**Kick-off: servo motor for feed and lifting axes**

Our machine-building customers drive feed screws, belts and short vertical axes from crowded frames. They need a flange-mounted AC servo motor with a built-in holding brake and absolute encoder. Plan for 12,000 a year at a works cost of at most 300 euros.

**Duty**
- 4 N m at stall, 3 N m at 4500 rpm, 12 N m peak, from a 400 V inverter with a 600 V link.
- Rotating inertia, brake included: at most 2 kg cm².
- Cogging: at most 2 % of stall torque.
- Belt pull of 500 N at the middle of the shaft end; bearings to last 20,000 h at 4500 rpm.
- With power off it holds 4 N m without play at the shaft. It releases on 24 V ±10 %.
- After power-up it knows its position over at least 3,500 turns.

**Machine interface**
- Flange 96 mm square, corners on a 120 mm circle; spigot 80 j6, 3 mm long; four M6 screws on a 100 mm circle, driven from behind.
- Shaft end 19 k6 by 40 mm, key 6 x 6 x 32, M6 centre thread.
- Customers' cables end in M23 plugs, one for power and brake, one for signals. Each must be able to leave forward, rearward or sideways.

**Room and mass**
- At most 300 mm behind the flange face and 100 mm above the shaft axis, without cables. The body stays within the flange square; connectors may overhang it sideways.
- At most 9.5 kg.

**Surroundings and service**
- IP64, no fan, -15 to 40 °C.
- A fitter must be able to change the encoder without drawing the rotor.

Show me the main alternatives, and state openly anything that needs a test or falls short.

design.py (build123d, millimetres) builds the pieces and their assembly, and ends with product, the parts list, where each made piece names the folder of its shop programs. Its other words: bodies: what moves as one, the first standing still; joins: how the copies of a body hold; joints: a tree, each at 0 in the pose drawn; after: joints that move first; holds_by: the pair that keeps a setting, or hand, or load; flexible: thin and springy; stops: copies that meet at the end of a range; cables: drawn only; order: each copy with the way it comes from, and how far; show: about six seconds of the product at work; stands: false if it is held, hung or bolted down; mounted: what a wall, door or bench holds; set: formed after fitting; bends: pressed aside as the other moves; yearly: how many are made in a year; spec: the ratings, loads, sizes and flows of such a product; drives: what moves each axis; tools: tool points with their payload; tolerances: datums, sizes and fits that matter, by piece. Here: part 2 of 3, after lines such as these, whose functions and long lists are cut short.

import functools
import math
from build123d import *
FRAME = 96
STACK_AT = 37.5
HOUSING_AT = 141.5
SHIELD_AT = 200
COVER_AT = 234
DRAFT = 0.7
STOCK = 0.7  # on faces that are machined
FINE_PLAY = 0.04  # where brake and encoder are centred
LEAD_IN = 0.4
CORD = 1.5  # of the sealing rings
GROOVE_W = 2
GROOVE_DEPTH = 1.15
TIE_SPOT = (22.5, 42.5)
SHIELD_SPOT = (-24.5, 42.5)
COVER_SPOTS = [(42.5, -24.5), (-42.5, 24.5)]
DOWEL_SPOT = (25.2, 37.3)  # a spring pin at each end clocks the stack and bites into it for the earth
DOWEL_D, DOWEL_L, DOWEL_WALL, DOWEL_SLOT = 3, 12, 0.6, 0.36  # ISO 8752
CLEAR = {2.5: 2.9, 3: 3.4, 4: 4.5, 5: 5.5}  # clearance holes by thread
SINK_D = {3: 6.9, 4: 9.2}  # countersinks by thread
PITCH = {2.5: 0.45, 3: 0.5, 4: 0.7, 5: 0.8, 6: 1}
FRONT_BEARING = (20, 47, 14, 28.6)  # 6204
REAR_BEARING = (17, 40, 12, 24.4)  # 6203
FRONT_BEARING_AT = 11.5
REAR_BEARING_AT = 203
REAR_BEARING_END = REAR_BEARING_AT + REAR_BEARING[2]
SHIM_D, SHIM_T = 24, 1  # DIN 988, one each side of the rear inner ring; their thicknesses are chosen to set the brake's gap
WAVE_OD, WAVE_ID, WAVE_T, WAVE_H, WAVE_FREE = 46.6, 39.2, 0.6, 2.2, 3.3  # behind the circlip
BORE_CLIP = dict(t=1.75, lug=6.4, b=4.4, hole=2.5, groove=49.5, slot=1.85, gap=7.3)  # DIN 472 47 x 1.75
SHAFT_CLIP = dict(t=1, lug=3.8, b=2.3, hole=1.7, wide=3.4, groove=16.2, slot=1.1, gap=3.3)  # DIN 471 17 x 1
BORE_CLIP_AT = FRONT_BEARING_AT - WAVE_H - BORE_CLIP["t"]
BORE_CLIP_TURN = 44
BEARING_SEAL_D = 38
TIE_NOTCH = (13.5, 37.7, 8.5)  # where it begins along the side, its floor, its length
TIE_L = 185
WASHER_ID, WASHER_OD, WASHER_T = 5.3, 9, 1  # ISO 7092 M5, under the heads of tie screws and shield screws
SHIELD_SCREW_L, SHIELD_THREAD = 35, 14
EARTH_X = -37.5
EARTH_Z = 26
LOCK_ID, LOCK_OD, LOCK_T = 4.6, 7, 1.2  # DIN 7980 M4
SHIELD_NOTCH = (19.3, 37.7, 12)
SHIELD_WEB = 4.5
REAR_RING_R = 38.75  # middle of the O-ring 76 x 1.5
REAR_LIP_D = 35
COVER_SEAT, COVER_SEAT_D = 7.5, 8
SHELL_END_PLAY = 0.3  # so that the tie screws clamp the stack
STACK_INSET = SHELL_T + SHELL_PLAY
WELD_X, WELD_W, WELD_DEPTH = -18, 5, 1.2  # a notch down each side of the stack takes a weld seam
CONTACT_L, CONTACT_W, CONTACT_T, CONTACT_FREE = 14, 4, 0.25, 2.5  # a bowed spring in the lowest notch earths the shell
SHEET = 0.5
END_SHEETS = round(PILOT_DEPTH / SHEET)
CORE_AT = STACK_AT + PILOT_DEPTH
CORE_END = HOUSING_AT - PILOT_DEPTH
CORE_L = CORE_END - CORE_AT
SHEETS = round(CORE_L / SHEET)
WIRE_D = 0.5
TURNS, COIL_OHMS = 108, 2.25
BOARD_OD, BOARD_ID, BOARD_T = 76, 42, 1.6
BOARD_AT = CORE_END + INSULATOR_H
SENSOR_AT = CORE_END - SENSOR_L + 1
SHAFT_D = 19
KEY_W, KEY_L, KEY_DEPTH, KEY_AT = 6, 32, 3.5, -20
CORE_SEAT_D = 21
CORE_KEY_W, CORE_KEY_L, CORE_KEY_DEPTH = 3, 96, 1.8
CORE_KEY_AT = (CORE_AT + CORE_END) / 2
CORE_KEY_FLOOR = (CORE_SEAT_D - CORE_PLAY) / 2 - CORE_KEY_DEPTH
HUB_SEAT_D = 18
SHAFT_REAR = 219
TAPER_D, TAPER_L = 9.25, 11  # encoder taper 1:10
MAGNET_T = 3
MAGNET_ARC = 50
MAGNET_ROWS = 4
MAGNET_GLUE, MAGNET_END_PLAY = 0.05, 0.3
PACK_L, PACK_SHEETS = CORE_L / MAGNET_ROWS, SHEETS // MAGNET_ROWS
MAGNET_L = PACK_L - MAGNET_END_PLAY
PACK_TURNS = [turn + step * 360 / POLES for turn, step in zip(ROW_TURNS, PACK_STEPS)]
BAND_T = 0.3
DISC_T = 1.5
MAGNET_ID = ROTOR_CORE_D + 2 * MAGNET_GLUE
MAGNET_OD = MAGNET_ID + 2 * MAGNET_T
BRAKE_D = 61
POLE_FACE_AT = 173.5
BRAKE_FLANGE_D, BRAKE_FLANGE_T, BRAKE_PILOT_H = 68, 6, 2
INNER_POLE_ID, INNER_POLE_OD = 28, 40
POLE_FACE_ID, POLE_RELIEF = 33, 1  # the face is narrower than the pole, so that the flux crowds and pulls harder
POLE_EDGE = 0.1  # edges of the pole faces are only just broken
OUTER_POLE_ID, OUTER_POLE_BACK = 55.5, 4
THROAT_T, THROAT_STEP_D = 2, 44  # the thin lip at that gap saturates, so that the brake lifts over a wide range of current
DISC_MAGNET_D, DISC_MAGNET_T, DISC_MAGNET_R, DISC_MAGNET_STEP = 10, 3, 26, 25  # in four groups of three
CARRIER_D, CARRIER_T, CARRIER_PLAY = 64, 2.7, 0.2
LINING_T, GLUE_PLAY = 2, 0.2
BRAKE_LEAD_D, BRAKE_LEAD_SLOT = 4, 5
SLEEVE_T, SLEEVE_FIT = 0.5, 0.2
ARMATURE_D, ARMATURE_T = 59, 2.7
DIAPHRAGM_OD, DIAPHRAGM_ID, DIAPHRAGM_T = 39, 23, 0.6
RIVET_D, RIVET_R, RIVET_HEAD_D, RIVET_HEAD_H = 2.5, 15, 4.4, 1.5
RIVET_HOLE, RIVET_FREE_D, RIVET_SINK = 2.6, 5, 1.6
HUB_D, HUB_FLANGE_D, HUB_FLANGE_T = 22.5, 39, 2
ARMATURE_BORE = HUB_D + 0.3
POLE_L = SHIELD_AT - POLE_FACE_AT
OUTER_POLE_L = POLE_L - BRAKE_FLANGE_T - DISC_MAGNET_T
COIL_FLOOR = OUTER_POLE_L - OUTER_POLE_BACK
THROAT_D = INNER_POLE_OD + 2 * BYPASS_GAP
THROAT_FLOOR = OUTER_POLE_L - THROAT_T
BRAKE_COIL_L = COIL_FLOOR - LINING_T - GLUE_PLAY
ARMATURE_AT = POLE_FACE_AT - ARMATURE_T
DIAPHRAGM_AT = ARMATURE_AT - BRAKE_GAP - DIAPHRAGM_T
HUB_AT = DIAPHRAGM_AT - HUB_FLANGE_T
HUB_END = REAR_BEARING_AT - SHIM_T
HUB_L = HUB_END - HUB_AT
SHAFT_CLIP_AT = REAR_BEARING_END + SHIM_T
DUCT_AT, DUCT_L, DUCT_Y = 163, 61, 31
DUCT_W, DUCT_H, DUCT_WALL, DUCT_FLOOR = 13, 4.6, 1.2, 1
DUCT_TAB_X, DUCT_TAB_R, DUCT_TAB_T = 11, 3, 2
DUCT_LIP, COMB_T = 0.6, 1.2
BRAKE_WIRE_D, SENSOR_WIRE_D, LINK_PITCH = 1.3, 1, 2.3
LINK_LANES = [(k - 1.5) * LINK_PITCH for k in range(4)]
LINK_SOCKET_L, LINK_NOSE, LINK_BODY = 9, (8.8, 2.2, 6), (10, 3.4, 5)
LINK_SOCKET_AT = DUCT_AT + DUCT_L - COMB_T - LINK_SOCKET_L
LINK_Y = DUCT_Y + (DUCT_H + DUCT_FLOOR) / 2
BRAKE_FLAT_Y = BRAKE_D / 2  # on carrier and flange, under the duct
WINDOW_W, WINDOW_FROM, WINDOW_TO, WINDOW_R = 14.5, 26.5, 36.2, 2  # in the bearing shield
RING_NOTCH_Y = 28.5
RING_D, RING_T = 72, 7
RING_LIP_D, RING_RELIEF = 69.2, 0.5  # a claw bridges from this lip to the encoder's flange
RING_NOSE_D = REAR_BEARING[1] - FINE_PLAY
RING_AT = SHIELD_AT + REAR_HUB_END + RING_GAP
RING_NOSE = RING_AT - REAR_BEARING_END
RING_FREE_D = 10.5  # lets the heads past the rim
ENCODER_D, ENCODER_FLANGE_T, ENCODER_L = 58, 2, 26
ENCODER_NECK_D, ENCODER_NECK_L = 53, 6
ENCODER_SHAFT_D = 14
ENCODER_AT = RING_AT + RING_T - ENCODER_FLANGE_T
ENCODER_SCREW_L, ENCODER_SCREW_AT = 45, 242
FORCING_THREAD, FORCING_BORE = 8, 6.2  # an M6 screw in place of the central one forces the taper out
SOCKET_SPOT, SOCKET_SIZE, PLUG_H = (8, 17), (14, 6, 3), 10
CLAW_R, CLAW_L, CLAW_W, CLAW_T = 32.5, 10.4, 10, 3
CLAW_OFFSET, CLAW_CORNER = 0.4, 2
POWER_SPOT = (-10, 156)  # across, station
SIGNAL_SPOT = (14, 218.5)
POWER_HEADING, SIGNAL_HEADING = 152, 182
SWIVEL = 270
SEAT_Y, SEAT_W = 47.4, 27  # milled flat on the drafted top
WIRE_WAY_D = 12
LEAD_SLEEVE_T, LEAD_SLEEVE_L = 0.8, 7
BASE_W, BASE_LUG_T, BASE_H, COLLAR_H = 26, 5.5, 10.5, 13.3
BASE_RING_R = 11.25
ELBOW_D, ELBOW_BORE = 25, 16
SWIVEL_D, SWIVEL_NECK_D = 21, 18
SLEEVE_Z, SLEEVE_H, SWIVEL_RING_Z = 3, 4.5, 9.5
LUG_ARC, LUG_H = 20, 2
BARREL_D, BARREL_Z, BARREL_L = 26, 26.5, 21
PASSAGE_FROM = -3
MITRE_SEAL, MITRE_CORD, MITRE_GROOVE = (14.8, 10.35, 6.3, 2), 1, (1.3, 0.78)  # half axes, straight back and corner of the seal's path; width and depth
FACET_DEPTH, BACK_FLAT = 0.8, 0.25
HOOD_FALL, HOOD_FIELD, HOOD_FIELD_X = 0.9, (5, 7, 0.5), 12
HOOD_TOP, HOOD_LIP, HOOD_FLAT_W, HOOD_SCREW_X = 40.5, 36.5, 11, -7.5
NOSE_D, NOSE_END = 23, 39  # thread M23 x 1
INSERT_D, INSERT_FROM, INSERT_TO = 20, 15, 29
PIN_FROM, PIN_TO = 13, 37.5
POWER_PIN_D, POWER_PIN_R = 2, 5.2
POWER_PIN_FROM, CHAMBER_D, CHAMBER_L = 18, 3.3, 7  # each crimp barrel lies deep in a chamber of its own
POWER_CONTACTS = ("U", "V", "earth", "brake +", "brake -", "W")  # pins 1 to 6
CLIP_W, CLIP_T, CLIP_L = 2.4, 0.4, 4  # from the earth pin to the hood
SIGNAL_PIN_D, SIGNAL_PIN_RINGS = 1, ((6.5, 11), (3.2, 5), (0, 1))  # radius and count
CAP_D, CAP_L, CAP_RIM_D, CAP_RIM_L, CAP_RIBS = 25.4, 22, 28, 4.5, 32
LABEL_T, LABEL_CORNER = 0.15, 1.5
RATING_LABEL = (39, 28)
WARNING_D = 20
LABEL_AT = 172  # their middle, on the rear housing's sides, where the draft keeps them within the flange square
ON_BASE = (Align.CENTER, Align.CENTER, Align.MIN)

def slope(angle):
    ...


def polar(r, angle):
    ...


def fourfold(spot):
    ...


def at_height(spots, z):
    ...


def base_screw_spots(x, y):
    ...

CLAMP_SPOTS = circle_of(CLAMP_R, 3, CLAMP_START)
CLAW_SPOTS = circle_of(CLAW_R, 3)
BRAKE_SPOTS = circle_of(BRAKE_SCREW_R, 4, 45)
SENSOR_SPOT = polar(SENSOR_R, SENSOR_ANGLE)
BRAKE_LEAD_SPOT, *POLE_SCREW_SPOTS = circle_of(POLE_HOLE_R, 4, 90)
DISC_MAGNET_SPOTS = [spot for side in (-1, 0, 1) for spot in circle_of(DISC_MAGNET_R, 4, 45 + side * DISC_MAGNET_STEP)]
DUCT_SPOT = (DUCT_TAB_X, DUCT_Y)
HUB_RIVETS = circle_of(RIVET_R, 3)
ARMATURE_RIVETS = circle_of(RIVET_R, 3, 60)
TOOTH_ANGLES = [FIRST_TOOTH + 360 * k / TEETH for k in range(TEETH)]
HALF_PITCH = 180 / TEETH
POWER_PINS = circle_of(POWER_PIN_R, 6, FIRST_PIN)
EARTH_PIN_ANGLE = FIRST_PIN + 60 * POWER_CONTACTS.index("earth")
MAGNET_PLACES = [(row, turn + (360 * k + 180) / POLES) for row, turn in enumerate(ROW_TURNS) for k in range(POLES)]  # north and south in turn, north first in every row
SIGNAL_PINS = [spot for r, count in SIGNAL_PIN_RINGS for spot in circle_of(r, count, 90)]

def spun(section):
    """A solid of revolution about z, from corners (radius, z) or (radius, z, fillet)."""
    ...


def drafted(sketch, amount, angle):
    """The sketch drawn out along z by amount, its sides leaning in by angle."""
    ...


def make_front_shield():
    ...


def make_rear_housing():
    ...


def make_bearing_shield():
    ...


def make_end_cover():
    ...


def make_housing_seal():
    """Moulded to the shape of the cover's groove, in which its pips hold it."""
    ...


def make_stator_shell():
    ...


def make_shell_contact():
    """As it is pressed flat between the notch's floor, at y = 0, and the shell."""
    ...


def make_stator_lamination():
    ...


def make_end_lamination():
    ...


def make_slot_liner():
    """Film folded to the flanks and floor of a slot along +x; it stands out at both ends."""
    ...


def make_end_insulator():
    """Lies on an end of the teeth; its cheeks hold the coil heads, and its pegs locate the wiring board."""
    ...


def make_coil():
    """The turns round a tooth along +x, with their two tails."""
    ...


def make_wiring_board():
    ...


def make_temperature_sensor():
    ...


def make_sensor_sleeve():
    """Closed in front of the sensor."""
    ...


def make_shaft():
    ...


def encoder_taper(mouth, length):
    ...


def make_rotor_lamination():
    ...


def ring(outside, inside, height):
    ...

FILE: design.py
def make_balancing_disc():
    return ring(MAGNET_OD, CORE_SEAT_D, DISC_T)


def make_rotor_magnet():
    with BuildPart() as part:
        with BuildSketch(Plane.XZ):
            with Locations((MAGNET_ID / 2, 0)):
                Rectangle(MAGNET_T, MAGNET_L, align=Align.MIN)
        revolve(axis=Axis.Z, revolution_arc=MAGNET_ARC)
    return part.part


def make_rotor_band():
    return ring(MAGNET_OD + 2 * BAND_T, MAGNET_OD, CORE_L)


# Brake: z = 0 is the front face of each piece


def duct_flat(height):
    """What comes off carrier and flange, so that they pass under the duct."""
    with BuildPart() as solid:
        with Locations((0, BRAKE_FLAT_Y)):
            Box(BRAKE_FLANGE_D, DUCT_H, height, align=(Align.CENTER, Align.MIN, Align.MIN))
    return solid.part


def make_inner_pole():
    bore, pole, flange, back = INNER_POLE_ID / 2, INNER_POLE_OD / 2, BRAKE_FLANGE_D / 2, POLE_L - BRAKE_FLANGE_T
    face, pilot, end = POLE_FACE_ID / 2, (REAR_LIP_D - FINE_PLAY) / 2, POLE_L + BRAKE_PILOT_H
    with BuildPart() as part:
        add(spun([(face, 0), (pole - POLE_EDGE, 0), (pole, POLE_EDGE), (pole, back), (flange, back), (flange, POLE_L), (pilot, POLE_L), (pilot, end - LEAD_IN),
                  (pilot - LEAD_IN, end), (bore, end), (bore, POLE_RELIEF + LEAD_IN), (bore + LEAD_IN, POLE_RELIEF), (face, POLE_RELIEF)]))
        add(duct_flat(POLE_L), mode=Mode.SUBTRACT)
        with BuildSketch(Plane.XY.offset(back)):
            SlotCenterPoint((0, BRAKE_FLAT_Y), BRAKE_LEAD_SPOT, BRAKE_LEAD_SLOT)
        extrude(amount=BRAKE_FLANGE_T, mode=Mode.SUBTRACT)
        with Locations(*at_height(BRAKE_SPOTS, POLE_L)):
            Hole(4 / 2)
        with Locations(*at_height(POLE_SCREW_SPOTS, POLE_L)):
            CounterSinkHole(CLEAR[3] / 2, SINK_D[3] / 2, counter_sink_angle=90)
    return part.part


def make_outer_pole():
    outside, inside, throat, step = BRAKE_D / 2, OUTER_POLE_ID / 2, THROAT_D / 2, THROAT_STEP_D / 2
    with BuildPart() as part:
        add(spun([(inside + POLE_EDGE, 0), (outside - LEAD_IN, 0), (outside, LEAD_IN), (outside, OUTER_POLE_L), (throat, OUTER_POLE_L),
                  (throat, THROAT_FLOOR), (step, THROAT_FLOOR), (step, COIL_FLOOR), (inside, COIL_FLOOR), (inside, POLE_EDGE)]))
        with Locations(*at_height(POLE_SCREW_SPOTS, OUTER_POLE_L)):
            Hole(3 / 2, OUTER_POLE_BACK)
        with Locations((*BRAKE_LEAD_SPOT, OUTER_POLE_L)):
            Hole(BRAKE_LEAD_D / 2, OUTER_POLE_BACK)
    return part.part


def make_magnet_carrier():
    with BuildPart() as part:
        with BuildSketch():
            Circle(CARRIER_D / 2)
            Circle((INNER_POLE_OD + CARRIER_PLAY) / 2, mode=Mode.SUBTRACT)
            with Locations(*DISC_MAGNET_SPOTS):
                Circle((DISC_MAGNET_D + CARRIER_PLAY) / 2, mode=Mode.SUBTRACT)
            with Locations(*POLE_SCREW_SPOTS):
                Circle(CLEAR[3] / 2, mode=Mode.SUBTRACT)
            with Locations(BRAKE_LEAD_SPOT):
                Circle(BRAKE_LEAD_SLOT / 2, mode=Mode.SUBTRACT)
        extrude(amount=CARRIER_T)
        add(duct_flat(CARRIER_T), mode=Mode.SUBTRACT)
    return part.part


def make_brake_magnet():
    with BuildPart() as part:
        Cylinder(DISC_MAGNET_D / 2, DISC_MAGNET_T, align=ON_BASE)
        chamfer(part.edges().filter_by(GeomType.CIRCLE), 0.2)
    return part.part


def make_brake_coil():
    with BuildPart() as part:
        add(ring(OUTER_POLE_ID - GLUE_PLAY, INNER_POLE_OD + GLUE_PLAY, BRAKE_COIL_L))
        fillet(part.edges().filter_by(GeomType.CIRCLE), 1)
    return part.part


def make_brake_sleeve():
    return ring(BRAKE_LEAD_D + SLEEVE_FIT, BRAKE_LEAD_D - 2 * SLEEVE_T, OUTER_POLE_BACK + DISC_MAGNET_T)


def make_friction_ring():
    return ring(OUTER_POLE_ID - GLUE_PLAY, INNER_POLE_OD + GLUE_PLAY, LINING_T)


def make_brake_armature():
    with BuildPart() as part:
        add(ring(ARMATURE_D, ARMATURE_BORE, ARMATURE_T))
        with Locations(*at_height(ARMATURE_RIVETS, ARMATURE_T)):
            CounterBoreHole(RIVET_HOLE / 2, RIVET_FREE_D / 2, RIVET_SINK)
        with Locations(*at_height(HUB_RIVETS, ARMATURE_T)):
            Hole(RIVET_FREE_D / 2)
    return part.part


def make_diaphragm_spring():
    with BuildPart() as part:
        add(ring(DIAPHRAGM_OD, DIAPHRAGM_ID, DIAPHRAGM_T))
        with Locations(*HUB_RIVETS, *ARMATURE_RIVETS):
            Hole(RIVET_HOLE / 2)
    return part.part


def make_brake_hub():
    bore, sleeve, flange = HUB_SEAT_D / 2, HUB_D / 2, HUB_FLANGE_D / 2
    with BuildPart() as part:
        add(spun([(bore + LEAD_IN, 0), (flange, 0), (flange, HUB_FLANGE_T), (sleeve, HUB_FLANGE_T), (sleeve, HUB_L - LEAD_IN), (sleeve - LEAD_IN, HUB_L), (bore, HUB_L), (bore, LEAD_IN)]))
        with Locations(*HUB_RIVETS):
            Hole(RIVET_HOLE / 2)
        with Locations(*ARMATURE_RIVETS):
            Hole(RIVET_FREE_D / 2)
    return part.part


def rivet(grip):
    with BuildPart() as part:
        with BuildSketch(Plane.XZ):
            with BuildLine():
                head, dome = RIVET_HEAD_D / 2, (RIVET_HEAD_D**2 / 4 + RIVET_HEAD_H**2) / (2 * RIVET_HEAD_H)
                Polyline((head, 0), (RIVET_D / 2, 0), (RIVET_D / 2, -grip), (head, -grip))
                RadiusArc((head, -grip), (0, -grip - RIVET_HEAD_H), dome)
                Line((0, -grip - RIVET_HEAD_H), (0, RIVET_HEAD_H))
                RadiusArc((0, RIVET_HEAD_H), (head, 0), dome)
            make_face()
        revolve(axis=Axis.Z)
    return part.part


def make_hub_rivet():
    return rivet(HUB_FLANGE_T + DIAPHRAGM_T)


def make_armature_rivet():
    return rivet(ARMATURE_T - RIVET_SINK + DIAPHRAGM_T)


# Lead duct, with its socket and plug


def make_lead_duct():
    """A channel along -y, open upward. Two combs pinch the leads; the socket lies between the second and two lips."""
    inner, socket = DUCT_W - 2 * DUCT_WALL, LINK_SOCKET_AT - DUCT_AT
    with BuildPart() as part:
        with BuildSketch():
            Rectangle(DUCT_W, DUCT_L, align=(Align.CENTER, Align.MAX))
        extrude(amount=DUCT_H, taper=1)
        with BuildSketch(Plane.XY.offset(DUCT_FLOOR)):
            for start, end in ((-1, 3), (3 + COMB_T, socket - COMB_T), (socket, socket + LINK_SOCKET_L)):
                with Locations((0, -start)):
                    Rectangle(inner, end - start, align=(Align.CENTER, Align.MAX))
            with Locations((0, -DUCT_L)):
                Rectangle(inner - 2 * DUCT_LIP, 3 * COMB_T)
            for x, d in zip(LINK_LANES, (BRAKE_WIRE_D, BRAKE_WIRE_D, SENSOR_WIRE_D, SENSOR_WIRE_D)):
                with Locations((x, 0)):
                    Rectangle(d, socket + 1, align=(Align.CENTER, Align.MAX))
        extrude(amount=DUCT_H, taper=-0.5, mode=Mode.SUBTRACT)
        with BuildSketch(Plane.XZ):
            with Locations((DUCT_TAB_X, 0)):
                Circle(DUCT_TAB_R)
                Rectangle(DUCT_TAB_X - (DUCT_W - DUCT_WALL) / 2, DUCT_TAB_R, align=(Align.MAX, Align.MIN))
                Circle(CLEAR[3] / 2, mode=Mode.SUBTRACT)
        extrude(amount=DUCT_TAB_T)
    return part.part


def keyed(wide, deep, key):
    """The section of a plug that goes in one way only."""
    with BuildSketch() as flat:
        Rectangle(wide, deep)
        chamfer(flat.vertices().group_by(Axis.Y)[0], key)
    return flat.sketch


def make_link_socket():
    wide, deep, length = LINK_NOSE
    with BuildPart() as part:
        Box(DUCT_W - 2 * DUCT_WALL, DUCT_H - DUCT_FLOOR, LINK_SOCKET_L, align=ON_BASE)
        extrude(Pos(0, 0, LINK_SOCKET_L) * keyed(wide, deep, deep / 3), amount=COMB_T - length, mode=Mode.SUBTRACT)
    return part.part


def make_link_plug():
    wide, deep, length = LINK_NOSE
    with BuildPart() as part:
        Box(*LINK_BODY, align=ON_BASE)
        extrude(keyed(wide, deep, deep / 3), amount=-length)
    return part.part


# Clamp ring and encoder


def make_clamp_ring():
    """Its nose is centred in the bearing's seat and clamps the outer ring; its recess centres the encoder."""
    bore, nose, outside, recess, floor = REAR_LIP_D / 2, RING_NOSE_D / 2, RING_D / 2, (ENCODER_D + FINE_PLAY) / 2, RING_T - ENCODER_FLANGE_T
    lip, rim = RING_LIP_D / 2, RING_T - RING_RELIEF
    with BuildPart() as part:
        add(spun([(bore, -RING_NOSE), (nose - LEAD_IN, -RING_NOSE), (nose, LEAD_IN - RING_NOSE), (nose, 0), (outside, 0), (outside, RING_T), (lip, RING_T), (lip, rim),
                  (recess + LEAD_IN, rim), (recess, rim - LEAD_IN), (recess, floor), (bore, floor)]))
        with Locations(*at_height(CLAMP_SPOTS, floor)):
            add(spun([(0, RING_T), (RING_FREE_D / 2, RING_T), (RING_FREE_D / 2, 0), (SINK_D[4] / 2, 0), (CLEAR[4] / 2, (CLEAR[4] - SINK_D[4]) / 2), (CLEAR[4] / 2, -RING_T), (0, -RING_T)]), mode=Mode.SUBTRACT)
        with Locations(*at_height(CLAW_SPOTS, RING_T)):
            Hole(3 / 2)
        with Locations((0, RING_NOTCH_Y)):  # lets the duct and the brake's leads past
            Box(WINDOW_W, outside, RING_T, align=(Align.CENTER, Align.MIN, Align.MIN), mode=Mode.SUBTRACT)
    return part.part


def make_encoder_claw():
    with BuildPart() as part:
        with BuildSketch():
            with Locations((-CLAW_OFFSET, 0)):
                RectangleRounded(CLAW_L, CLAW_W, CLAW_CORNER)
            Circle(CLEAR[3] / 2, mode=Mode.SUBTRACT)
        extrude(amount=CLAW_T)
    return part.part


def make_encoder_body():
    outside, neck, bore = ENCODER_D / 2, ENCODER_NECK_D / 2, ENCODER_SHAFT_D / 2 + 0.03
    step, floor = ENCODER_FLANGE_T + ENCODER_NECK_L, ENCODER_L - BOARD_T - 2
    return spun([(bore, 0), (outside, 0), (outside, ENCODER_FLANGE_T), (neck, ENCODER_FLANGE_T), (neck, step), (neck + 0.1, step), (neck + 0.1, ENCODER_L),
                 (neck - 1, ENCODER_L), (neck - 1, floor + 2), (neck - 2, floor + 2), (neck - 2, floor), (bore, floor)])


def make_encoder_shaft():
    mouth, seat = SHAFT_REAR - ENCODER_AT, ENCODER_SCREW_AT - ENCODER_AT
    with BuildPart() as part:
        add(encoder_taper(mouth, TAPER_L))
        add(spun([(0, mouth), (TAPER_D / 2, mouth), (TAPER_D / 2, -1), (ENCODER_SHAFT_D / 2, -1), (ENCODER_SHAFT_D / 2, seat), (0, seat)]))
        with Locations((0, 0, seat)):
            CounterBoreHole(6 / 2, FORCING_BORE / 2, seat - mouth + TAPER_L - FORCING_THREAD)
    return part.part


def make_encoder_board():
    """The encoder's own board, with its chips and the keyed socket for the cable."""
    wide, deep, high = SOCKET_SIZE
    with BuildPart() as part:
        add(ring(ENCODER_NECK_D - 2, ENCODER_SHAFT_D - 2, BOARD_T))
        with Locations((0, 0, BOARD_T)):
            with PolarLocations(16, 3, 160, 300):
                Box(7, 7, 1, align=ON_BASE)
            with Locations(SOCKET_SPOT):
                Box(wide + 1.6, deep + 1.6, high, align=ON_BASE)
                add(drafted(plug_outline(), high, 0.1), mode=Mode.SUBTRACT)
    return part.part


def plug_outline():
    return keyed(*SOCKET_SIZE[:2], 1.5)


def make_encoder_plug():
    with BuildPart() as part:
        extrude(plug_outline(), amount=PLUG_H)
    return part.part


# Connectors


def sector(radius, arc, middle, z):
    with BuildSketch(Plane.XY.offset(z)) as flat:
        Polygon((0, 0), *[polar(2 * radius, middle + side * arc / 2) for side in (-1, 1)], align=None)
        Circle(radius, mode=Mode.INTERSECT)
    return flat.sketch


def make_connector_base():
    bore, lip, collar = SWIVEL_D / 2, SWIVEL_NECK_D / 2 + 0.05, ELBOW_D / 2
    with BuildPart() as part:
        with BuildSketch():
            RectangleRounded(BASE_W, BASE_W, 2.4)
        extrude(amount=BASE_H)
        add(spun([(BASE_W, BASE_LUG_T), (16.6, BASE_LUG_T), (14.2, BASE_H), (BASE_W, BASE_H)]), mode=Mode.SUBTRACT)
        Cylinder(collar, COLLAR_H - LUG_H, align=ON_BASE)
        extrude(sector(collar, 360 - SWIVEL - LUG_ARC, 45, COLLAR_H - LUG_H), amount=LUG_H)  # ends the swivel
        with Locations(*at_height(base_screw_spots(0, 0), BASE_LUG_T)):
            Cylinder(2.45, BASE_H, align=ON_BASE, mode=Mode.SUBTRACT)
            Hole(CLEAR[2.5] / 2, BASE_LUG_T)
        add(spun([(0, 0), (lip + 0.7, 0), (lip + 0.7, 1.5), (lip, 1.5), (lip, SLEEVE_Z), (bore, SLEEVE_Z), (bore, COLLAR_H), (0, COLLAR_H)]), mode=Mode.SUBTRACT)
        add(ring(2 * BASE_RING_R + GROOVE_W, 2 * BASE_RING_R - GROOVE_W, GROOVE_DEPTH), mode=Mode.SUBTRACT)
    return part.part

def mitre():
    """All that lies on the elbow's side of the joint between elbow and hood."""
    with BuildPart() as solid:
        with BuildSketch(Plane.XZ):
            Polygon((-20, -1), (BARREL_Z + 1, -1), (BARREL_Z - HOOD_LIP, HOOD_LIP), (-20, HOOD_LIP), align=None)
        extrude(amount=20, both=True)
    return solid.part


def elbow_passage():
    with BuildPart() as solid:
        Cylinder(ELBOW_BORE / 2, BARREL_Z, align=ON_BASE)
        with BuildSketch(Plane.YZ.offset(PASSAGE_FROM)):
            with Locations((0, BARREL_Z)):
                Circle(INSERT_D / 2 - 1)
        extrude(amount=NOSE_END + 5)
    return solid.part


MITRE = Plane((0, 0, BARREL_Z), x_dir=(1, 0, -1), z_dir=(1, 0, 1))


def mitre_path(grow=0):
    """Round the passage where it crosses the mitre, and inside the hood's screw."""
    along, across, back, corner = (size + grow for size in MITRE_SEAL)
    with BuildSketch() as flat:
        Ellipse(along, across)
        with Locations((-back, 0)):
            Rectangle(2 * along, 3 * across, align=(Align.MAX, Align.CENTER), mode=Mode.SUBTRACT)
        fillet(flat.vertices().group_by(Axis.X)[0], corner)
    return flat.sketch


def make_hood_seal():
    with BuildPart() as part:
        path = mitre_path().faces()[0].outer_wire()
        with BuildSketch(Plane(path @ 0, z_dir=path % 0)):
            Circle(MITRE_CORD / 2)
        sweep(path=path)
    return part.part


def make_connector_elbow():
    neck, journal, outside, top = SWIVEL_NECK_D / 2, SWIVEL_D / 2 - 0.04, ELBOW_D / 2, COLLAR_H + 0.1
    groove, ring_from, ring_to = SWIVEL_D / 2 - GROOVE_DEPTH, SWIVEL_RING_Z - GROOVE_W / 2, SWIVEL_RING_Z + GROOVE_W / 2
    with BuildPart() as part:
        add(spun([(0, 0.4), (neck + 0.6, 0.4), (neck + 0.6, 1.45), (neck, 1.45), (neck, SLEEVE_Z + SLEEVE_H), (journal, SLEEVE_Z + SLEEVE_H), (journal, ring_from), (groove, ring_from),
                  (groove, ring_to), (journal, ring_to), (journal, top), (outside, top), (outside, HOOD_LIP), (0, HOOD_LIP)]))
        extrude(sector(outside, LUG_ARC, 0, top), amount=-LUG_H)  # meets the base's stop
        with BuildSketch(Plane.XY.offset(top + 3)):  # flutes over the base's screws
            with Locations(*[polar(outside + 1.9, angle) for angle in (135, 225)]):
                Circle(2.9)
        extrude(amount=HOOD_LIP, mode=Mode.SUBTRACT)
        with BuildSketch(Plane.XZ):  # a facet on each side, under the mitre
            Polygon((-4.5, top + 1), (6, BARREL_Z - 5), (-4.5, BARREL_Z + 5.5), align=None)
        facet = extrude(amount=outside, both=True, mode=Mode.PRIVATE)
        add(facet.cut(Solid.make_box(ELBOW_D, ELBOW_D - 2 * FACET_DEPTH, HOOD_TOP, Plane((-outside, FACET_DEPTH - outside, 0)))), mode=Mode.SUBTRACT)
        with Locations((BACK_FLAT - outside, 0, top)):  # a flat strip up the back
            Box(1, ELBOW_D, HOOD_LIP, align=(Align.MAX, Align.CENTER, Align.MIN), mode=Mode.SUBTRACT)
        add(mitre(), mode=Mode.INTERSECT)
        add(elbow_passage(), mode=Mode.SUBTRACT)
        with BuildSketch(MITRE):
            add(mitre_path(MITRE_GROOVE[0] / 2))
            add(mitre_path(-MITRE_GROOVE[0] / 2), mode=Mode.SUBTRACT)
        extrude(amount=-MITRE_GROOVE[1], mode=Mode.SUBTRACT)
        with Locations((HOOD_SCREW_X, 0, HOOD_LIP)):
            Hole(3 / 2, 9)
    return part.part


def make_connector_hood():
    with BuildPart() as part:
        with BuildSketch(Plane.YZ.offset(-BARREL_L)):
            with Locations((0, BARREL_Z)):
                Circle(BARREL_D / 2)
            Polygon((-HOOD_FLAT_W / 2, HOOD_TOP), (-9.5, BARREL_Z + 8.5), (9.5, BARREL_Z + 8.5), (HOOD_FLAT_W / 2, HOOD_TOP), align=None)
        extrude(amount=2 * BARREL_L)
        with BuildSketch():
            with Locations((BARREL_L, 0)):
                SlotOverall(2 * BARREL_L + ELBOW_D + 2, ELBOW_D + 0.4)
        extrude(amount=HOOD_TOP, mode=Mode.INTERSECT)
        add(mitre(), mode=Mode.SUBTRACT)
        with BuildSketch(Plane.XZ):  # the flat top falls toward the nose
            Polygon((PASSAGE_FROM, HOOD_TOP), (BARREL_L, HOOD_TOP - HOOD_FALL), (BARREL_L, HOOD_TOP), align=None)
        extrude(amount=BARREL_D, both=True, mode=Mode.SUBTRACT)
        wide, high, deep = HOOD_FIELD
        with Locations(*[(HOOD_FIELD_X, side * (ELBOW_D + 0.4) / 2, BARREL_Z - 1) for side in (-1, 1)]):  # a sunk field on each side
            Box(wide, 2 * deep, high, mode=Mode.SUBTRACT)
        with BuildSketch(Plane.YZ.offset(BARREL_L)):
            with Locations((0, BARREL_Z)):
                Circle(NOSE_D / 2)
        extrude(amount=NOSE_END - BARREL_L)
        add(elbow_passage(), mode=Mode.SUBTRACT)
        with BuildSketch(Plane.YZ.offset(INSERT_FROM)):
            with Locations((0, BARREL_Z)):
                Circle(INSERT_D / 2)
        extrude(amount=NOSE_END, mode=Mode.SUBTRACT)
        with Locations((HOOD_SCREW_X, 0, HOOD_TOP)):
            CounterSinkHole(CLEAR[3] / 2, SINK_D[3] / 2, 8, 90)
    return part.part


def make_friction_sleeve():
    """Bent to a wave between the elbow's round neck and the base's bore."""
    with BuildPart() as part:
        with BuildSketch():
            Circle(SWIVEL_D / 2 - 0.4)
            with PolarLocations(SWIVEL_D / 2, 4, 45):
                Rectangle(2, 5)
            Circle(SWIVEL_D / 2, mode=Mode.INTERSECT)
            Circle(SWIVEL_NECK_D / 2 + 0.4, mode=Mode.SUBTRACT)
            with PolarLocations(SWIVEL_NECK_D / 2 + 0.1, 4):
                Rectangle(1, 4)
            Circle(SWIVEL_NECK_D / 2 - 0.02, mode=Mode.SUBTRACT)
        extrude(amount=SLEEVE_H)
    return part.part


def contact_insert(spots, d):
    with BuildPart() as part:
        Cylinder(INSERT_D / 2, INSERT_TO - INSERT_FROM, align=ON_BASE)
        with Locations((0, INSERT_D / 2, INSERT_TO - INSERT_FROM)):  # keys the plug
            Box(2, 2.4, 10, mode=Mode.SUBTRACT)
        with Locations(*spots):
            Hole(d / 2)
    return part.part


def make_power_insert():
    with BuildPart() as part:
        add(contact_insert(POWER_PINS, POWER_PIN_D))
        with Locations(*POWER_PINS):
            Cylinder(CHAMBER_D / 2, CHAMBER_L, align=ON_BASE, mode=Mode.SUBTRACT)
        with PolarLocations(POWER_PIN_R, 1, EARTH_PIN_ANGLE):
            Box(INSERT_D / 2, CLIP_W, CHAMBER_L, align=(Align.MIN, Align.CENTER, Align.MIN), mode=Mode.SUBTRACT)
    return part.part


def make_earth_clip():
    """Grips the barrel of the earth pin, on +x, and springs against the hood's bore."""
    bore = INSERT_D / 2 + 0.02
    with BuildPart() as part:
        with Locations((POWER_PIN_R, 0, CHAMBER_L)):
            Box(bore, CLIP_W, CLIP_L, align=(Align.MIN, Align.CENTER, Align.MAX))
            Cylinder(0.8 * POWER_PIN_D, 2 * CLIP_L, mode=Mode.SUBTRACT)
        Cylinder(bore, CHAMBER_L, align=ON_BASE, mode=Mode.INTERSECT)
        Cylinder(bore - CLIP_T, CHAMBER_L - CLIP_T, align=ON_BASE, mode=Mode.SUBTRACT)
    return part.part


def make_signal_insert():
    return contact_insert(SIGNAL_PINS, SIGNAL_PIN_D)


def contact_pin(d, start, shoulder):
    length, barrel = PIN_TO - start, shoulder - start
    return spun([(0, 0), (0.8 * d, 0), (0.8 * d, barrel), (d / 2, barrel), (d / 2, length - d / 2), (d / 5, length), (0, length)])


def make_power_pin():
    return contact_pin(POWER_PIN_D, POWER_PIN_FROM, INSERT_FROM + CHAMBER_L)


def make_signal_pin():
    return contact_pin(SIGNAL_PIN_D, PIN_FROM, INSERT_FROM)


def make_dust_cap():
    rim = CAP_L - CAP_RIM_L
    with BuildPart() as part:
        Cylinder(CAP_D / 2, rim, align=ON_BASE)
        with BuildSketch(Plane.XY.offset(rim)):
            Circle(CAP_RIM_D / 2 - 0.7)
            with PolarLocations(CAP_RIM_D / 2 - 1, CAP_RIBS):
                Circle(1)
        extrude(amount=CAP_RIM_L)
        Cylinder(NOSE_D / 2, CAP_L - 2, align=ON_BASE, mode=Mode.SUBTRACT)
    return part.part


def make_lead_sleeve():
    return ring(WIRE_WAY_D + SLEEVE_FIT, WIRE_WAY_D - 2 * LEAD_SLEEVE_T, LEAD_SLEEVE_L)


def make_rating_label():
    with BuildPart() as part:
        with BuildSketch():
            RectangleRounded(*RATING_LABEL, LABEL_CORNER)
        extrude(amount=LABEL_T)
    return part.part


def make_warning_label():
    with BuildPart() as part:
        Cylinder(WARNING_D / 2, LABEL_T, align=ON_BASE)
    return part.part


# Standard parts

CAP_HEADS = {2.5: (4.5, 2), 3: (5.5, 2.5), 4: (7, 3), 5: (8.5, 4)}  # ISO 4762: head, socket
SUNK_HEADS = {3: (6.72, 2), 4: (8.96, 2.5)}  # ISO 10642


def cap_screw(d, length):
    head, socket = CAP_HEADS[d]
    with BuildPart() as part:
        add(spun([(0, -length), (0.38 * d, -length), (d / 2, 0.12 * d - length), (d / 2, 0), (head / 2, 0), (head / 2, 0.9 * d), (head / 2 - 0.08 * d, d), (0, d)]))
        with BuildSketch(Plane.XY.offset(d)):
            RegularPolygon(socket / 2, 6, major_radius=False)
        extrude(amount=-0.55 * d, mode=Mode.SUBTRACT)
    return part.part


def sunk_screw(d, length):
    head, socket = SUNK_HEADS[d]
    with BuildPart() as part:
        add(spun([(0, -length), (0.4 * d, -length), (d / 2, 0.1 * d - length), (d / 2, (d - head) / 2), (head / 2, 0), (0, 0)]))
        with BuildSketch():
            RegularPolygon(socket / 2, 6, major_radius=False)
        extrude(amount=-0.44 * d, mode=Mode.SUBTRACT)
    return part.part


def sunk(d):
    """How far a countersunk head lies under the face."""
    return (SINK_D[d] - SUNK_HEADS[d][0]) / 2


def o_ring(middle_r):
    with BuildPart() as part:
        Torus(middle_r, CORD / 2)
    return part.part


def inner_ring(bearing):
    bore, _, width, shoulder = bearing
    return ring(shoulder, bore, width)


def outer_ring(bearing, recess=0.3):
    """With the balls' room and the seals' seats."""
    _, outside, width, shoulder = bearing
    inside, seal, rim = shoulder / 2 + 0.02, BEARING_SEAL_D / FRONT_BEARING[1] * outside / 2, outside / 2
    return spun([(inside, recess), (seal, recess), (seal, 0), (rim, 0), (rim, width), (seal, width), (seal, width - recess), (inside, width - recess)])


def make_bearing_seal():
    return ring(BEARING_SEAL_D, FRONT_BEARING[3] + 0.04, 0.7)


def make_bore_circlip():
    clip = BORE_CLIP
    outer = clip["groove"] / 2
    reach, across = outer - clip["lug"] + clip["hole"], clip["gap"] / 2 + clip["hole"]
    turn = math.asin(across / reach)
    with BuildPart() as part:
        with BuildSketch() as flat:
            Circle(outer + clip["b"])
            with Locations((0, -0.2 * clip["b"])):
                Circle(outer - 0.8 * clip["b"], mode=Mode.SUBTRACT)
            with Locations(Location((0, 0, 0), (0, 0, math.degrees(turn)))):
                with Locations((-clip["gap"] / 4, -outer)):
                    Rectangle(2 * clip["hole"] + clip["gap"] / 2, 2 * clip["lug"])
            mirror(about=Plane.YZ)
            Circle(outer, mode=Mode.INTERSECT)
            Rectangle(clip["gap"], 2 * outer, align=(Align.CENTER, Align.MAX), mode=Mode.SUBTRACT)
            fillet(flat.vertices(), 0.2 * clip["b"])
            with Locations(*[(side * across, -reach * math.cos(turn)) for side in (-1, 1)]):
                Circle(clip["hole"] / 2, mode=Mode.SUBTRACT)
        extrude(amount=clip["t"])
    return part.part


def make_shaft_circlip():
    clip = SHAFT_CLIP
    inner, across = clip["groove"] / 2, (clip["gap"] + clip["wide"]) / 2
    with BuildPart() as part:
        with BuildSketch() as flat:
            with Locations((0, 0.2 * clip["b"])):
                Circle(inner + 0.8 * clip["b"])
            with Locations((-across, -0.6 * inner), (across, -0.6 * inner)):
                Rectangle(clip["wide"], inner + clip["lug"], align=(Align.CENTER, Align.MAX))
            Circle(inner + clip["lug"], mode=Mode.INTERSECT)
            Circle(inner, mode=Mode.SUBTRACT)
            Rectangle(clip["gap"], inner + 2 * clip["lug"], align=(Align.CENTER, Align.MAX), mode=Mode.SUBTRACT)
            fillet(flat.vertices(), 0.15 * clip["b"])
            down = math.sqrt((inner + clip["lug"] - clip["hole"]) ** 2 - across**2)
            with Locations((-across, -down), (across, -down)):
                Circle(clip["hole"] / 2, mode=Mode.SUBTRACT)
        extrude(amount=clip["t"])
    return part.part


def make_wave_spring():
    wave = (WAVE_H - WAVE_T) / 2
    edges = [Edge.make_spline([(*polar(d / 2, a), wave + polar(wave, 3 * a)[0]) for a in range(0, 360, 10)], periodic=True) for d in (WAVE_ID, WAVE_OD)]
    with BuildPart() as part:
        extrude(Face.make_surface_from_curves(*edges), amount=WAVE_T, dir=(0, 0, 1))
    return part.part


def make_shim_ring():
    return ring(SHIM_D, REAR_BEARING[0] + 0.06, SHIM_T)


def make_spring_pin():
    with BuildPart() as part:
        Cylinder(DOWEL_D / 2, DOWEL_L)
        chamfer(part.edges().filter_by(GeomType.CIRCLE), DOWEL_WALL, DOWEL_WALL / 2)
        Hole(DOWEL_D / 2 - DOWEL_WALL)
        Box(DOWEL_SLOT, DOWEL_D, DOWEL_L, align=(Align.CENTER, Align.MAX, Align.CENTER), mode=Mode.SUBTRACT)
    return part.part


def make_lock_washer():
    with BuildPart() as part:
        add(ring(LOCK_OD, LOCK_ID, LOCK_T))
        with Locations(Location((LOCK_OD / 2, 0, LOCK_T / 2), (30, 0, 0))):
            Box(LOCK_OD / 2, LOCK_T / 5, 4 * LOCK_T, mode=Mode.SUBTRACT)
    return part.part


def make_washer():
    return ring(WASHER_OD, WASHER_ID, WASHER_T)


def parallel_key(length, width):
    with BuildPart() as part:
        with BuildSketch():
            SlotOverall(length, width)
        extrude(amount=width)
        chamfer(part.faces().sort_by(Axis.Z)[0].edges() + part.faces().sort_by(Axis.Z)[-1].edges(), 0.3)
    return part.part


def make_parallel_key():
    return parallel_key(KEY_L, KEY_W)


def make_core_key():
    return parallel_key(CORE_KEY_L, CORE_KEY_W)


LUG = dict(hole=4.3, palm=8, t=1.6, length=18, tube=4.2, bore=2.6, barrel=7)  # ring terminal 1.5 to 2.5 mm2, M4
LUG_TURN = 68


def make_earth_lug():
    end, tube = LUG["length"] - LUG["palm"] / 2, LUG["tube"]
    with BuildPart() as part:
        with BuildSketch():
            Circle(LUG["palm"] / 2)
            with Locations((LUG["palm"] / 4, 0)):
                Rectangle(LUG["palm"] / 2 + 0.2, LUG["palm"])
            Circle(LUG["hole"] / 2, mode=Mode.SUBTRACT)
        extrude(amount=LUG["t"])
        with BuildSketch(Plane.YZ.offset(LUG["palm"] / 2)):
            with Locations((0, LUG["t"] / 2)):
                RectangleRounded(LUG["palm"], LUG["t"], 0.2 * LUG["t"])
        with BuildSketch(Plane.YZ.offset(end - LUG["barrel"])):
            with Locations((0, tube / 2)):
                RectangleRounded(tube, tube, tube / 2 - 0.02)
        loft()
        with BuildSketch(Plane.YZ.offset(end)):
            with Locations((0, tube / 2)):
                Circle(tube / 2)
                Circle(LUG["bore"] / 2, mode=Mode.SUBTRACT)
        extrude(amount=-LUG["barrel"])
    return part.part


# Places

MOTOR = Location(Plane((0, 0, FRAME / 2), x_dir=(0, -1, 0), z_dir=(-1, 0, 0)))
FLIP = Rot(180, 0, 0)
IN_BARREL = Location(Plane((0, 0, BARREL_Z), x_dir=(0, 1, 0), z_dir=(1, 0, 0)))
RING_SUNK = GROOVE_DEPTH - CORD / 2  # middle of a cord under the face that has its groove
LABEL_SEAT = Pos(FRAME / 2 - (LABEL_AT - HOUSING_AT + STOCK) * slope(DRAFT), 0, 0) * Rot(0, 90 - DRAFT, 0)  # on the drafted side


def at(station, spot=(0, 0), angle=0):
    return MOTOR * Pos(*spot, station) * Rot(0, 0, angle)


def on_top(spot, heading=0, height=SEAT_Y):
    return Pos(-spot[1], -spot[0], FRAME / 2 + height) * Rot(0, 0, heading)


POWER, SIGNAL = on_top(POWER_SPOT, POWER_HEADING), on_top(SIGNAL_SPOT, SIGNAL_HEADING)
ELBOWS = (POWER, SIGNAL)
BASES = (on_top(POWER_SPOT, 180), on_top(SIGNAL_SPOT))
EARTH = at(HOUSING_AT + EARTH_Z, (EARTH_X, 0), LUG_TURN) * FLIP
SCREW_SEATS = [at(station, spot) for station, first in ((SHIELD_AT - TIE_NOTCH[2], TIE_SPOT), (COVER_AT - SHIELD_NOTCH[2], SHIELD_SPOT)) for spot in fourfold(first)]

if __name__ == "__main__":
    sheet, end_sheet, rotor_sheet = make_stator_lamination(), make_end_lamination(), make_rotor_lamination()
    liner, insulator, coil, washer, hood_seal = make_slot_liner(), make_end_insulator(), make_coil(), make_washer(), make_hood_seal()
    magnet, disc, brake_magnet, claw = make_rotor_magnet(), make_balancing_disc(), make_brake_magnet(), make_encoder_claw()
    base, elbow, hood, sleeve, cap = make_connector_base(), make_connector_elbow(), make_connector_hood(), make_friction_sleeve(), make_dust_cap()
    power_pin, signal_pin, hub_rivet, armature_rivet = make_power_pin(), make_signal_pin(), make_hub_rivet(), make_armature_rivet()
    tie_screw, shield_screw, cover_screw, short_screw = cap_screw(5, TIE_L), cap_screw(5, SHIELD_SCREW_L), cap_screw(4, 35), cap_screw(4, 10)
    base_screw, small_screw, pole_screw, ring_screw, hood_screw = cap_screw(2.5, 10), cap_screw(3, 8), sunk_screw(3, 12), sunk_screw(4, 12), sunk_screw(3, 10)
    base_ring, swivel_ring, bearing_seal, lead_sleeve = o_ring(BASE_RING_R), o_ring(SWIVEL_D / 2 - RING_SUNK), make_bearing_seal(), make_lead_sleeve()
    spring_pin, shim = make_spring_pin(), make_shim_ring()
    assembly = Compound(children=[
        at(0) * make_front_shield(),  # Drive-end shield-1
        at(HOUSING_AT) * make_rear_housing(),  # Rear housing-1
        at(SHIELD_AT) * make_bearing_shield(),  # Bearing shield-1
        at(COVER_AT) * make_end_cover(),  # End cover-1
        at(COVER_AT + RING_SUNK) * make_housing_seal(),  # Housing seal-1
        at(SHIELD_AT + RING_SUNK) * o_ring(REAR_RING_R),  # Shield seal-1
        *[seat * washer for seat in SCREW_SEATS],  # Washer
        *[seat * Pos(0, 0, WASHER_T) * tie_screw for seat in SCREW_SEATS[:4]],  # Tie screw
        *[seat * Pos(0, 0, WASHER_T) * shield_screw for seat in SCREW_SEATS[4:]],  # Shield screw
        *[at(COVER_AT + COVER_SEAT, spot) * cover_screw for spot in COVER_SPOTS],  # Cover screw
        at(STACK_AT + SHELL_END_PLAY) * make_stator_shell(),  # Stator shell-1
        at(HOUSING_AT - CONTACT_L, angle=180) * Pos(WELD_X, FRAME / 2 - STACK_INSET - WELD_DEPTH) * make_shell_contact(),  # Shell contact-1
        *[at(station, DOWEL_SPOT) * spring_pin for station in (STACK_AT, HOUSING_AT)],  # Spring pin
        *[at(CORE_AT + k * SHEET) * sheet for k in range(SHEETS)],  # Stator lamination
        *[at(first + k * SHEET) * end_sheet for first in (STACK_AT, CORE_END) for k in range(END_SHEETS)],  # End lamination
        *[at(CORE_AT, angle=angle + HALF_PITCH) * liner for angle in TOOTH_ANGLES],  # Slot liner
        at(CORE_AT) * Rot(0, 180, 0) * insulator,  # End insulator-1
        at(CORE_END) * insulator,  # End insulator-2
        *[at(CORE_AT, angle=angle) * coil for angle in TOOTH_ANGLES],  # Coil
        at(SENSOR_AT, SENSOR_SPOT) * make_temperature_sensor(),  # Temperature sensor-1
        at(SENSOR_AT, SENSOR_SPOT) * make_sensor_sleeve(),  # Sensor sleeve-1
        at(BOARD_AT) * make_wiring_board(),  # Wiring board-1
        EARTH * make_earth_lug(),  # Earth lug-1
        EARTH * Pos(0, 0, LUG["t"]) * make_lock_washer(),  # Lock washer-1
        EARTH * Pos(0, 0, LUG["t"] + LOCK_T) * short_screw,  # Earth screw-1
        at(0) * make_shaft(),  # Shaft-1
        Pos(-KEY_AT, 0, FRAME / 2 + SHAFT_D / 2 - KEY_DEPTH) * make_parallel_key(),  # Parallel key-1
        Pos(-CORE_KEY_AT, 0, FRAME / 2 + CORE_KEY_FLOOR) * make_core_key(),  # Core key-1
        *[at(CORE_AT + k * SHEET, angle=PACK_TURNS[k // PACK_SHEETS]) * rotor_sheet for k in range(SHEETS)],  # Rotor lamination
        *[at(station) * disc for station in (CORE_AT - DISC_T, CORE_END)],  # Balancing disc
        *[at(CORE_AT + row * PACK_L + MAGNET_END_PLAY / 2, angle=angle - MAGNET_ARC / 2) * magnet for row, angle in MAGNET_PLACES],  # Rotor magnet
        at(CORE_AT) * make_rotor_band(),  # Rotor band-1
        at(FRONT_BEARING_AT) * inner_ring(FRONT_BEARING),  # Front bearing inner ring-1
        at(FRONT_BEARING_AT) * outer_ring(FRONT_BEARING, 1),  # Front bearing outer ring-1
        *[at(FRONT_BEARING_AT + z) * bearing_seal for z in (0.3, FRONT_BEARING[2] - 1)],  # Front bearing seal
        at(FRONT_BEARING_AT - WAVE_H, angle=BORE_CLIP_TURN + 30) * make_wave_spring(),  # Wave spring-1
        at(BORE_CLIP_AT, angle=BORE_CLIP_TURN) * make_bore_circlip(),  # Bore circlip-1
        at(REAR_BEARING_AT) * inner_ring(REAR_BEARING),  # Rear bearing inner ring-1
        at(REAR_BEARING_AT) * outer_ring(REAR_BEARING),  # Rear bearing outer ring-1
        *[at(station) * shim for station in (HUB_END, REAR_BEARING_END)],  # Shim ring
        at(SHAFT_CLIP_AT) * make_shaft_circlip(),  # Shaft circlip-1
        at(POLE_FACE_AT) * make_inner_pole(),  # Inner pole-1
        at(POLE_FACE_AT) * make_outer_pole(),  # Outer pole-1
        at(SHIELD_AT - BRAKE_FLANGE_T - CARRIER_T) * make_magnet_carrier(),  # Magnet carrier-1
        *[at(POLE_FACE_AT + OUTER_POLE_L, spot) * brake_magnet for spot in DISC_MAGNET_SPOTS],  # Brake magnet
        *[at(SHIELD_AT - sunk(3), spot) * pole_screw for spot in POLE_SCREW_SPOTS],  # Pole screw
        at(POLE_FACE_AT + COIL_FLOOR - BRAKE_COIL_L) * make_brake_coil(),  # Brake coil-1
        at(POLE_FACE_AT) * make_friction_ring(),  # Friction ring-1
        *[at(SHIELD_AT + SHIELD_WEB, spot) * short_screw for spot in BRAKE_SPOTS],  # Brake screw
        at(POLE_FACE_AT + COIL_FLOOR, BRAKE_LEAD_SPOT) * make_brake_sleeve(),  # Brake sleeve-1
        at(DUCT_AT, (0, DUCT_Y)) * Rot(-90, 0, 0) * make_lead_duct(),  # Lead duct-1
        at(DUCT_AT + DUCT_TAB_T, DUCT_SPOT) * small_screw,  # Duct screw-1
        at(LINK_SOCKET_AT, (0, LINK_Y)) * make_link_socket(),  # Link socket-1
        at(DUCT_AT + DUCT_L, (0, LINK_Y)) * make_link_plug(),  # Link plug-1
        at(HUB_AT) * make_brake_hub(),  # Brake hub-1
        at(DIAPHRAGM_AT) * make_diaphragm_spring(),  # Diaphragm spring-1
        at(ARMATURE_AT) * make_brake_armature(),  # Brake armature-1
        *[at(DIAPHRAGM_AT + DIAPHRAGM_T, spot) * hub_rivet for spot in HUB_RIVETS],  # Hub rivet
        *[at(POLE_FACE_AT - RIVET_SINK, spot) * armature_rivet for spot in ARMATURE_RIVETS],  # Armature rivet
        at(RING_AT) * make_clamp_ring(),  # Clamp ring-1
        *[at(ENCODER_AT - sunk(4), spot) * ring_screw for spot in CLAMP_SPOTS],  # Ring screw
        at(ENCODER_AT) * make_encoder_body(),  # Encoder body-1
        at(ENCODER_AT) * make_encoder_shaft(),  # Encoder shaft-1
        at(ENCODER_AT + ENCODER_L - BOARD_T) * make_encoder_board(),  # Encoder board-1
        at(ENCODER_AT + ENCODER_L, SOCKET_SPOT) * make_encoder_plug(),  # Encoder plug-1
        at(ENCODER_SCREW_AT) * cap_screw(5, ENCODER_SCREW_L),  # Encoder screw-1
        *[at(RING_AT + RING_T, spot, 120 * k) * claw for k, spot in enumerate(CLAW_SPOTS)],  # Encoder claw
        *[at(RING_AT + RING_T + CLAW_T, spot) * small_screw for spot in CLAW_SPOTS],  # Claw screw
        *[place * Pos(0, 0, -LEAD_SLEEVE_L) * lead_sleeve for place in BASES],  # Lead sleeve
        *[place * base for place in BASES],  # Connector base
        *[place * Pos(0, 0, RING_SUNK) * base_ring for place in BASES],  # Base seal
        *[place * Pos(*spot, BASE_LUG_T) * base_screw for place in BASES for spot in base_screw_spots(0, 0)],  # Base screw
        *[place * Pos(0, 0, SLEEVE_Z) * sleeve for place in BASES],  # Friction sleeve
        *[place * elbow for place in ELBOWS],  # Connector elbow
        *[place * Pos(0, 0, SWIVEL_RING_Z) * swivel_ring for place in ELBOWS],  # Swivel seal
        *[place * hood for place in ELBOWS],  # Connector hood
        *[place * MITRE.location * Pos(0, 0, MITRE_CORD / 2 - MITRE_GROOVE[1]) * hood_seal for place in ELBOWS],  # Hood seal
        *[place * Pos(HOOD_SCREW_X, 0, HOOD_TOP - sunk(3)) * hood_screw for place in ELBOWS],  # Hood screw
        POWER * IN_BARREL * Pos(0, 0, INSERT_FROM) * make_power_insert(),  # Power insert-1
        SIGNAL * IN_BARREL * Pos(0, 0, INSERT_FROM) * make_signal_insert(),  # Signal insert-1
        *[POWER * IN_BARREL * Pos(*spot, POWER_PIN_FROM) * power_pin for spot in POWER_PINS],  # Power pin
        POWER * IN_BARREL * Pos(0, 0, INSERT_FROM) * Rot(0, 0, EARTH_PIN_ANGLE) * make_earth_clip(),  # Earth clip-1
        *[SIGNAL * IN_BARREL * Pos(*spot, PIN_FROM) * signal_pin for spot in SIGNAL_PINS],  # Signal pin
        *[place * IN_BARREL * Pos(0, 0, BARREL_L) * cap for place in ELBOWS],  # Dust cap
        at(LABEL_AT) * LABEL_SEAT * Rot(0, 0, 90) * make_rating_label(),  # Rating label-1
        at(LABEL_AT, angle=180) * LABEL_SEAT * make_warning_label(),  # Warning label-1
    ])


def copies(name, count, first=1):
    return [f"{name}-{k}" for k in range(first, first + count)]


def point(place, x=0, y=0, z=0):
    return [round(v, 3) for v in (place * Pos(x, y, z)).position]


def made(folder, material, finish, **more):
    return {"folder": folder, "material": material, "finish": finish, **more}


def thread(d, start, end, male=False, pitch=None):
    return {"male": male, "d": d, "pitch": pitch or PITCH[d], "from": start, "to": end}


def band(d, z, size):
    """The tolerance of a round face on the axis."""
    return {"at": [*(round(v, 3) for v in polar(d / 2, 45)), z], "size": size}


def cable(d, finish, *stops):
    """A wire through stops (body, point, direction)."""
    return {"d": d, "finish": finish, "through": [list(stop) for stop in stops]}


def inside(x, y, station, way):
    """A stop in the motor, given like a piece on its axis."""
    return ("frame", point(MOTOR, x, y, station), [-way[2], -way[0], way[1]])


def to_pin(body, place, pin, neck=None):
    """Stops up a connector's neck and on to the crimp barrel of a pin."""
    x, y = neck or (-0.65 * pin[1], 0.65 * pin[0])
    ahead = [b - a for a, b in zip(point(place), point(place, 1))]
    return [("frame", point(place, x, y, -3), [0, 0, 1]), (body, point(place, x, y, COLLAR_H), [0, 0, 1]), (body, point(place * IN_BARREL, *pin, PIN_FROM), ahead)]


def to_contact(name):
    """The same to a pin of the power insert, through its chamber."""
    pin = POWER_PINS[POWER_CONTACTS.index(name)]
    *way, (body, mouth, ahead) = to_pin("power elbow", POWER, pin)
    return [*way, (body, mouth, ahead), (body, point(POWER * IN_BARREL, *pin, POWER_PIN_FROM), ahead)]


def in_duct(lane):
    """Stops from the duct's mouth to the socket."""
    return [inside(lane, LINK_Y, station, (0, 0, 1)) for station in (DUCT_AT + 1, LINK_SOCKET_AT)]


def backward(stops):
    return [(body, spot, [-v for v in way]) for body, spot, way in stops[::-1]]


PAINT = "#555a5e paint"
ALLOY, SHEET_STEEL = "aluminium A380", "electrical steel M400-50A"
SWIVEL_UNIT = "M23 angled receptacle, swivel base 270 degrees, with seals for swivel and hood, 630 V, IP67"
HOOD_UNIT = "M23 angled receptacle hood, thread M23 x 1"
POWER_UNIT = "M23 power insert with 6 crimp pins in chambers and earth clip to the shell, 630 V, 28 A"
SIGNAL_UNIT = "M23 signal insert with 17 crimp pins, 125 V, 7 A"
ENCODER_UNIT = "absolute multiturn encoder 58, inductive, 32 periods, 4096 turns, 5 V, taper shaft 1:10 with forcing thread M6"
REAR, FRONT, UP = [-1, 0, 0], [1, 0, 0], [0, 0, 1]
AXIS_AT = [0, 0, FRAME / 2]
STACK = [*copies("End lamination", END_SHEETS), *copies("Stator lamination", SHEETS), *copies("End lamination", END_SHEETS, END_SHEETS + 1)]
PACKS = [copies("Rotor lamination", PACK_SHEETS, row * PACK_SHEETS + 1) for row in range(MAGNET_ROWS)]
ROTOR_STACK = [*copies("Balancing disc", 2), *copies("Rotor lamination", SHEETS)]
MAGNETS = copies("Rotor magnet", len(MAGNET_PLACES))
POWER_SIDE = ["Connector elbow-1", "Swivel seal-1", "Hood seal-1", "Connector hood-1", "Hood screw-1", "Power insert-1", "Earth clip-1", *copies("Power pin", 6), "Dust cap-1"]
SIGNAL_SIDE = ["Connector elbow-2", "Swivel seal-2", "Hood seal-2", "Connector hood-2", "Hood screw-2", "Signal insert-1", *copies("Signal pin", 17), "Dust cap-2"]
POWER_RANGE, SIGNAL_RANGE = [180 - SWIVEL - POWER_HEADING, 180 - POWER_HEADING], [360 - SWIVEL - SIGNAL_HEADING, 360 - SIGNAL_HEADING]

BOARD_BACK = BOARD_AT + BOARD_T
PLUG_BACK = DUCT_AT + DUCT_L + LINK_BODY[2]


def put(names, way=None, travel=None, **more):
    step = {"put": [names] if isinstance(names, str) else names, **more}
    return {**step, "from": way, "travel": travel} if way else step


def heading(angle):
    return [*polar(1, angle), 0]


def connector_steps(k, insert, pins, angle):
    return [put([f"Lead sleeve-{k}", f"Base seal-{k}"], UP, 45),
            put([f"{name}-{k}" for name in ("Connector base", "Friction sleeve", "Connector elbow", "Swivel seal", "Hood seal")], UP, 45),
            put(copies("Base screw", 4, 4 * k - 3), UP, 45),
            {"group": f"hood {k}", "steps": [put(f"Connector hood-{k}"), put([insert, *pins], heading(angle), 30)]},
            put(f"@hood {k}", UP, 30), put(f"Hood screw-{k}", UP, 15), put(f"Dust cap-{k}", heading(angle), 22)]


product = {
    "name": "AC servo motor 96, 4 N m, 4500 rpm, with holding brake and absolute encoder",
    "yearly": 12000,
    "pieces": {
        "Drive-end shield": made("drive_end_shield", ALLOY, PAINT, inside="aluminium"),
        "Rear housing": made("rear_housing", ALLOY, PAINT),
        "Bearing shield": made("bearing_shield", ALLOY, PAINT),
        "End cover": made("end_cover", ALLOY, PAINT),
        "Stator shell": made("stator_shell", "aluminium 6063-T6", PAINT),
        "Stator lamination": made("stator_lamination", SHEET_STEEL, "grey steel"),
        "End lamination": made("end_lamination", SHEET_STEEL, "grey steel"),
        "Slot liner": made("slot_liner", "PET", "white plastic", flexible=True),
        "End insulator": made("end_insulator", "PPS-GF40", "beige plastic"),
        "Wiring board": made("wiring_board", "FR4", "green"),
        "Shaft": made("shaft", "steel C45", "bright steel"),
        "Rotor lamination": made("rotor_lamination", SHEET_STEEL, "grey steel"),
        "Balancing disc": made("balancing_disc", "stainless steel 304", "stainless steel"),
        # Each pole's face is ground to 0.005 from its magnet seat, so that the two stand flush within 0.02; the friction ring is bonded face down on a flat
        "Inner pole": made("inner_pole", "mild steel S235", "zinc steel"),
        "Outer pole": made("outer_pole", "mild steel S235", "zinc steel"),
        "Magnet carrier": made("magnet_carrier", "PA6-GF30", "black plastic"),
        "Friction ring": made("friction_ring", "phenolic laminate", "brown plastic"),  # covers the coil and steadies the wear; the steel poles carry the torque
        "Lead duct": made("lead_duct", "PBT-GF30 V0", "black plastic"),
        "Housing seal": made("housing_seal", "rubber FKM", "black rubber"),
        "Brake armature": made("brake_armature", "mild steel S235", "blackened steel"),
        "Diaphragm spring": made("diaphragm_spring", "spring steel", "blackened steel", flexible=True),
        "Brake hub": made("brake_hub", "aluminium 7075-T6", "aluminium"),  # not magnetic, or it would draw the flux off the inner pole's face
        "Clamp ring": made("clamp_ring", "free-cutting steel 11SMnPb30", "blackened steel"),
        "Encoder claw": made("encoder_claw", "mild steel S235", "zinc steel"),
        "Rating label": made("rating_label", "PET", "#d8d8d8 plastic"),
        "Warning label": made("warning_label", "PET", "#d0404a plastic"),
        "Coil": {"bought": f"enamelled copper wire {WIRE_D}, class H, {TURNS} turns wound on the tooth, {COIL_OHMS} ohm", "material": "copper", "finish": "copper", "grams": 47},
        "Temperature sensor": {"bought": "temperature sensor KTY84-130 in a shrunk aramid and polyester sleeve, with PTFE leads, tested at 2.5 kV", "material": "PET", "finish": "yellow plastic", "grams": 0.1},
        "Rotor magnet": {"bought": f"arc magnet NdFeB N38UH, {MAGNET_OD:g} x {MAGNET_ID:g} x {MAGNET_L:g}, {MAGNET_ARC} degrees, magnetised diametrically, half of them north outward", "material": "NdFeB", "finish": "nickel", "grams": 7.5},
        "Rotor band": {"bought": "aramid tape, wound wet with epoxy", "material": "fabric", "finish": "#c9a93c fabric", "grams": 4},  # hard once cured
        "Brake magnet": {"bought": f"disc magnet NdFeB N42SH, {DISC_MAGNET_D} x {DISC_MAGNET_T}, faces ground to 0.01", "material": "NdFeB", "finish": "nickel", "grams": 1.8},
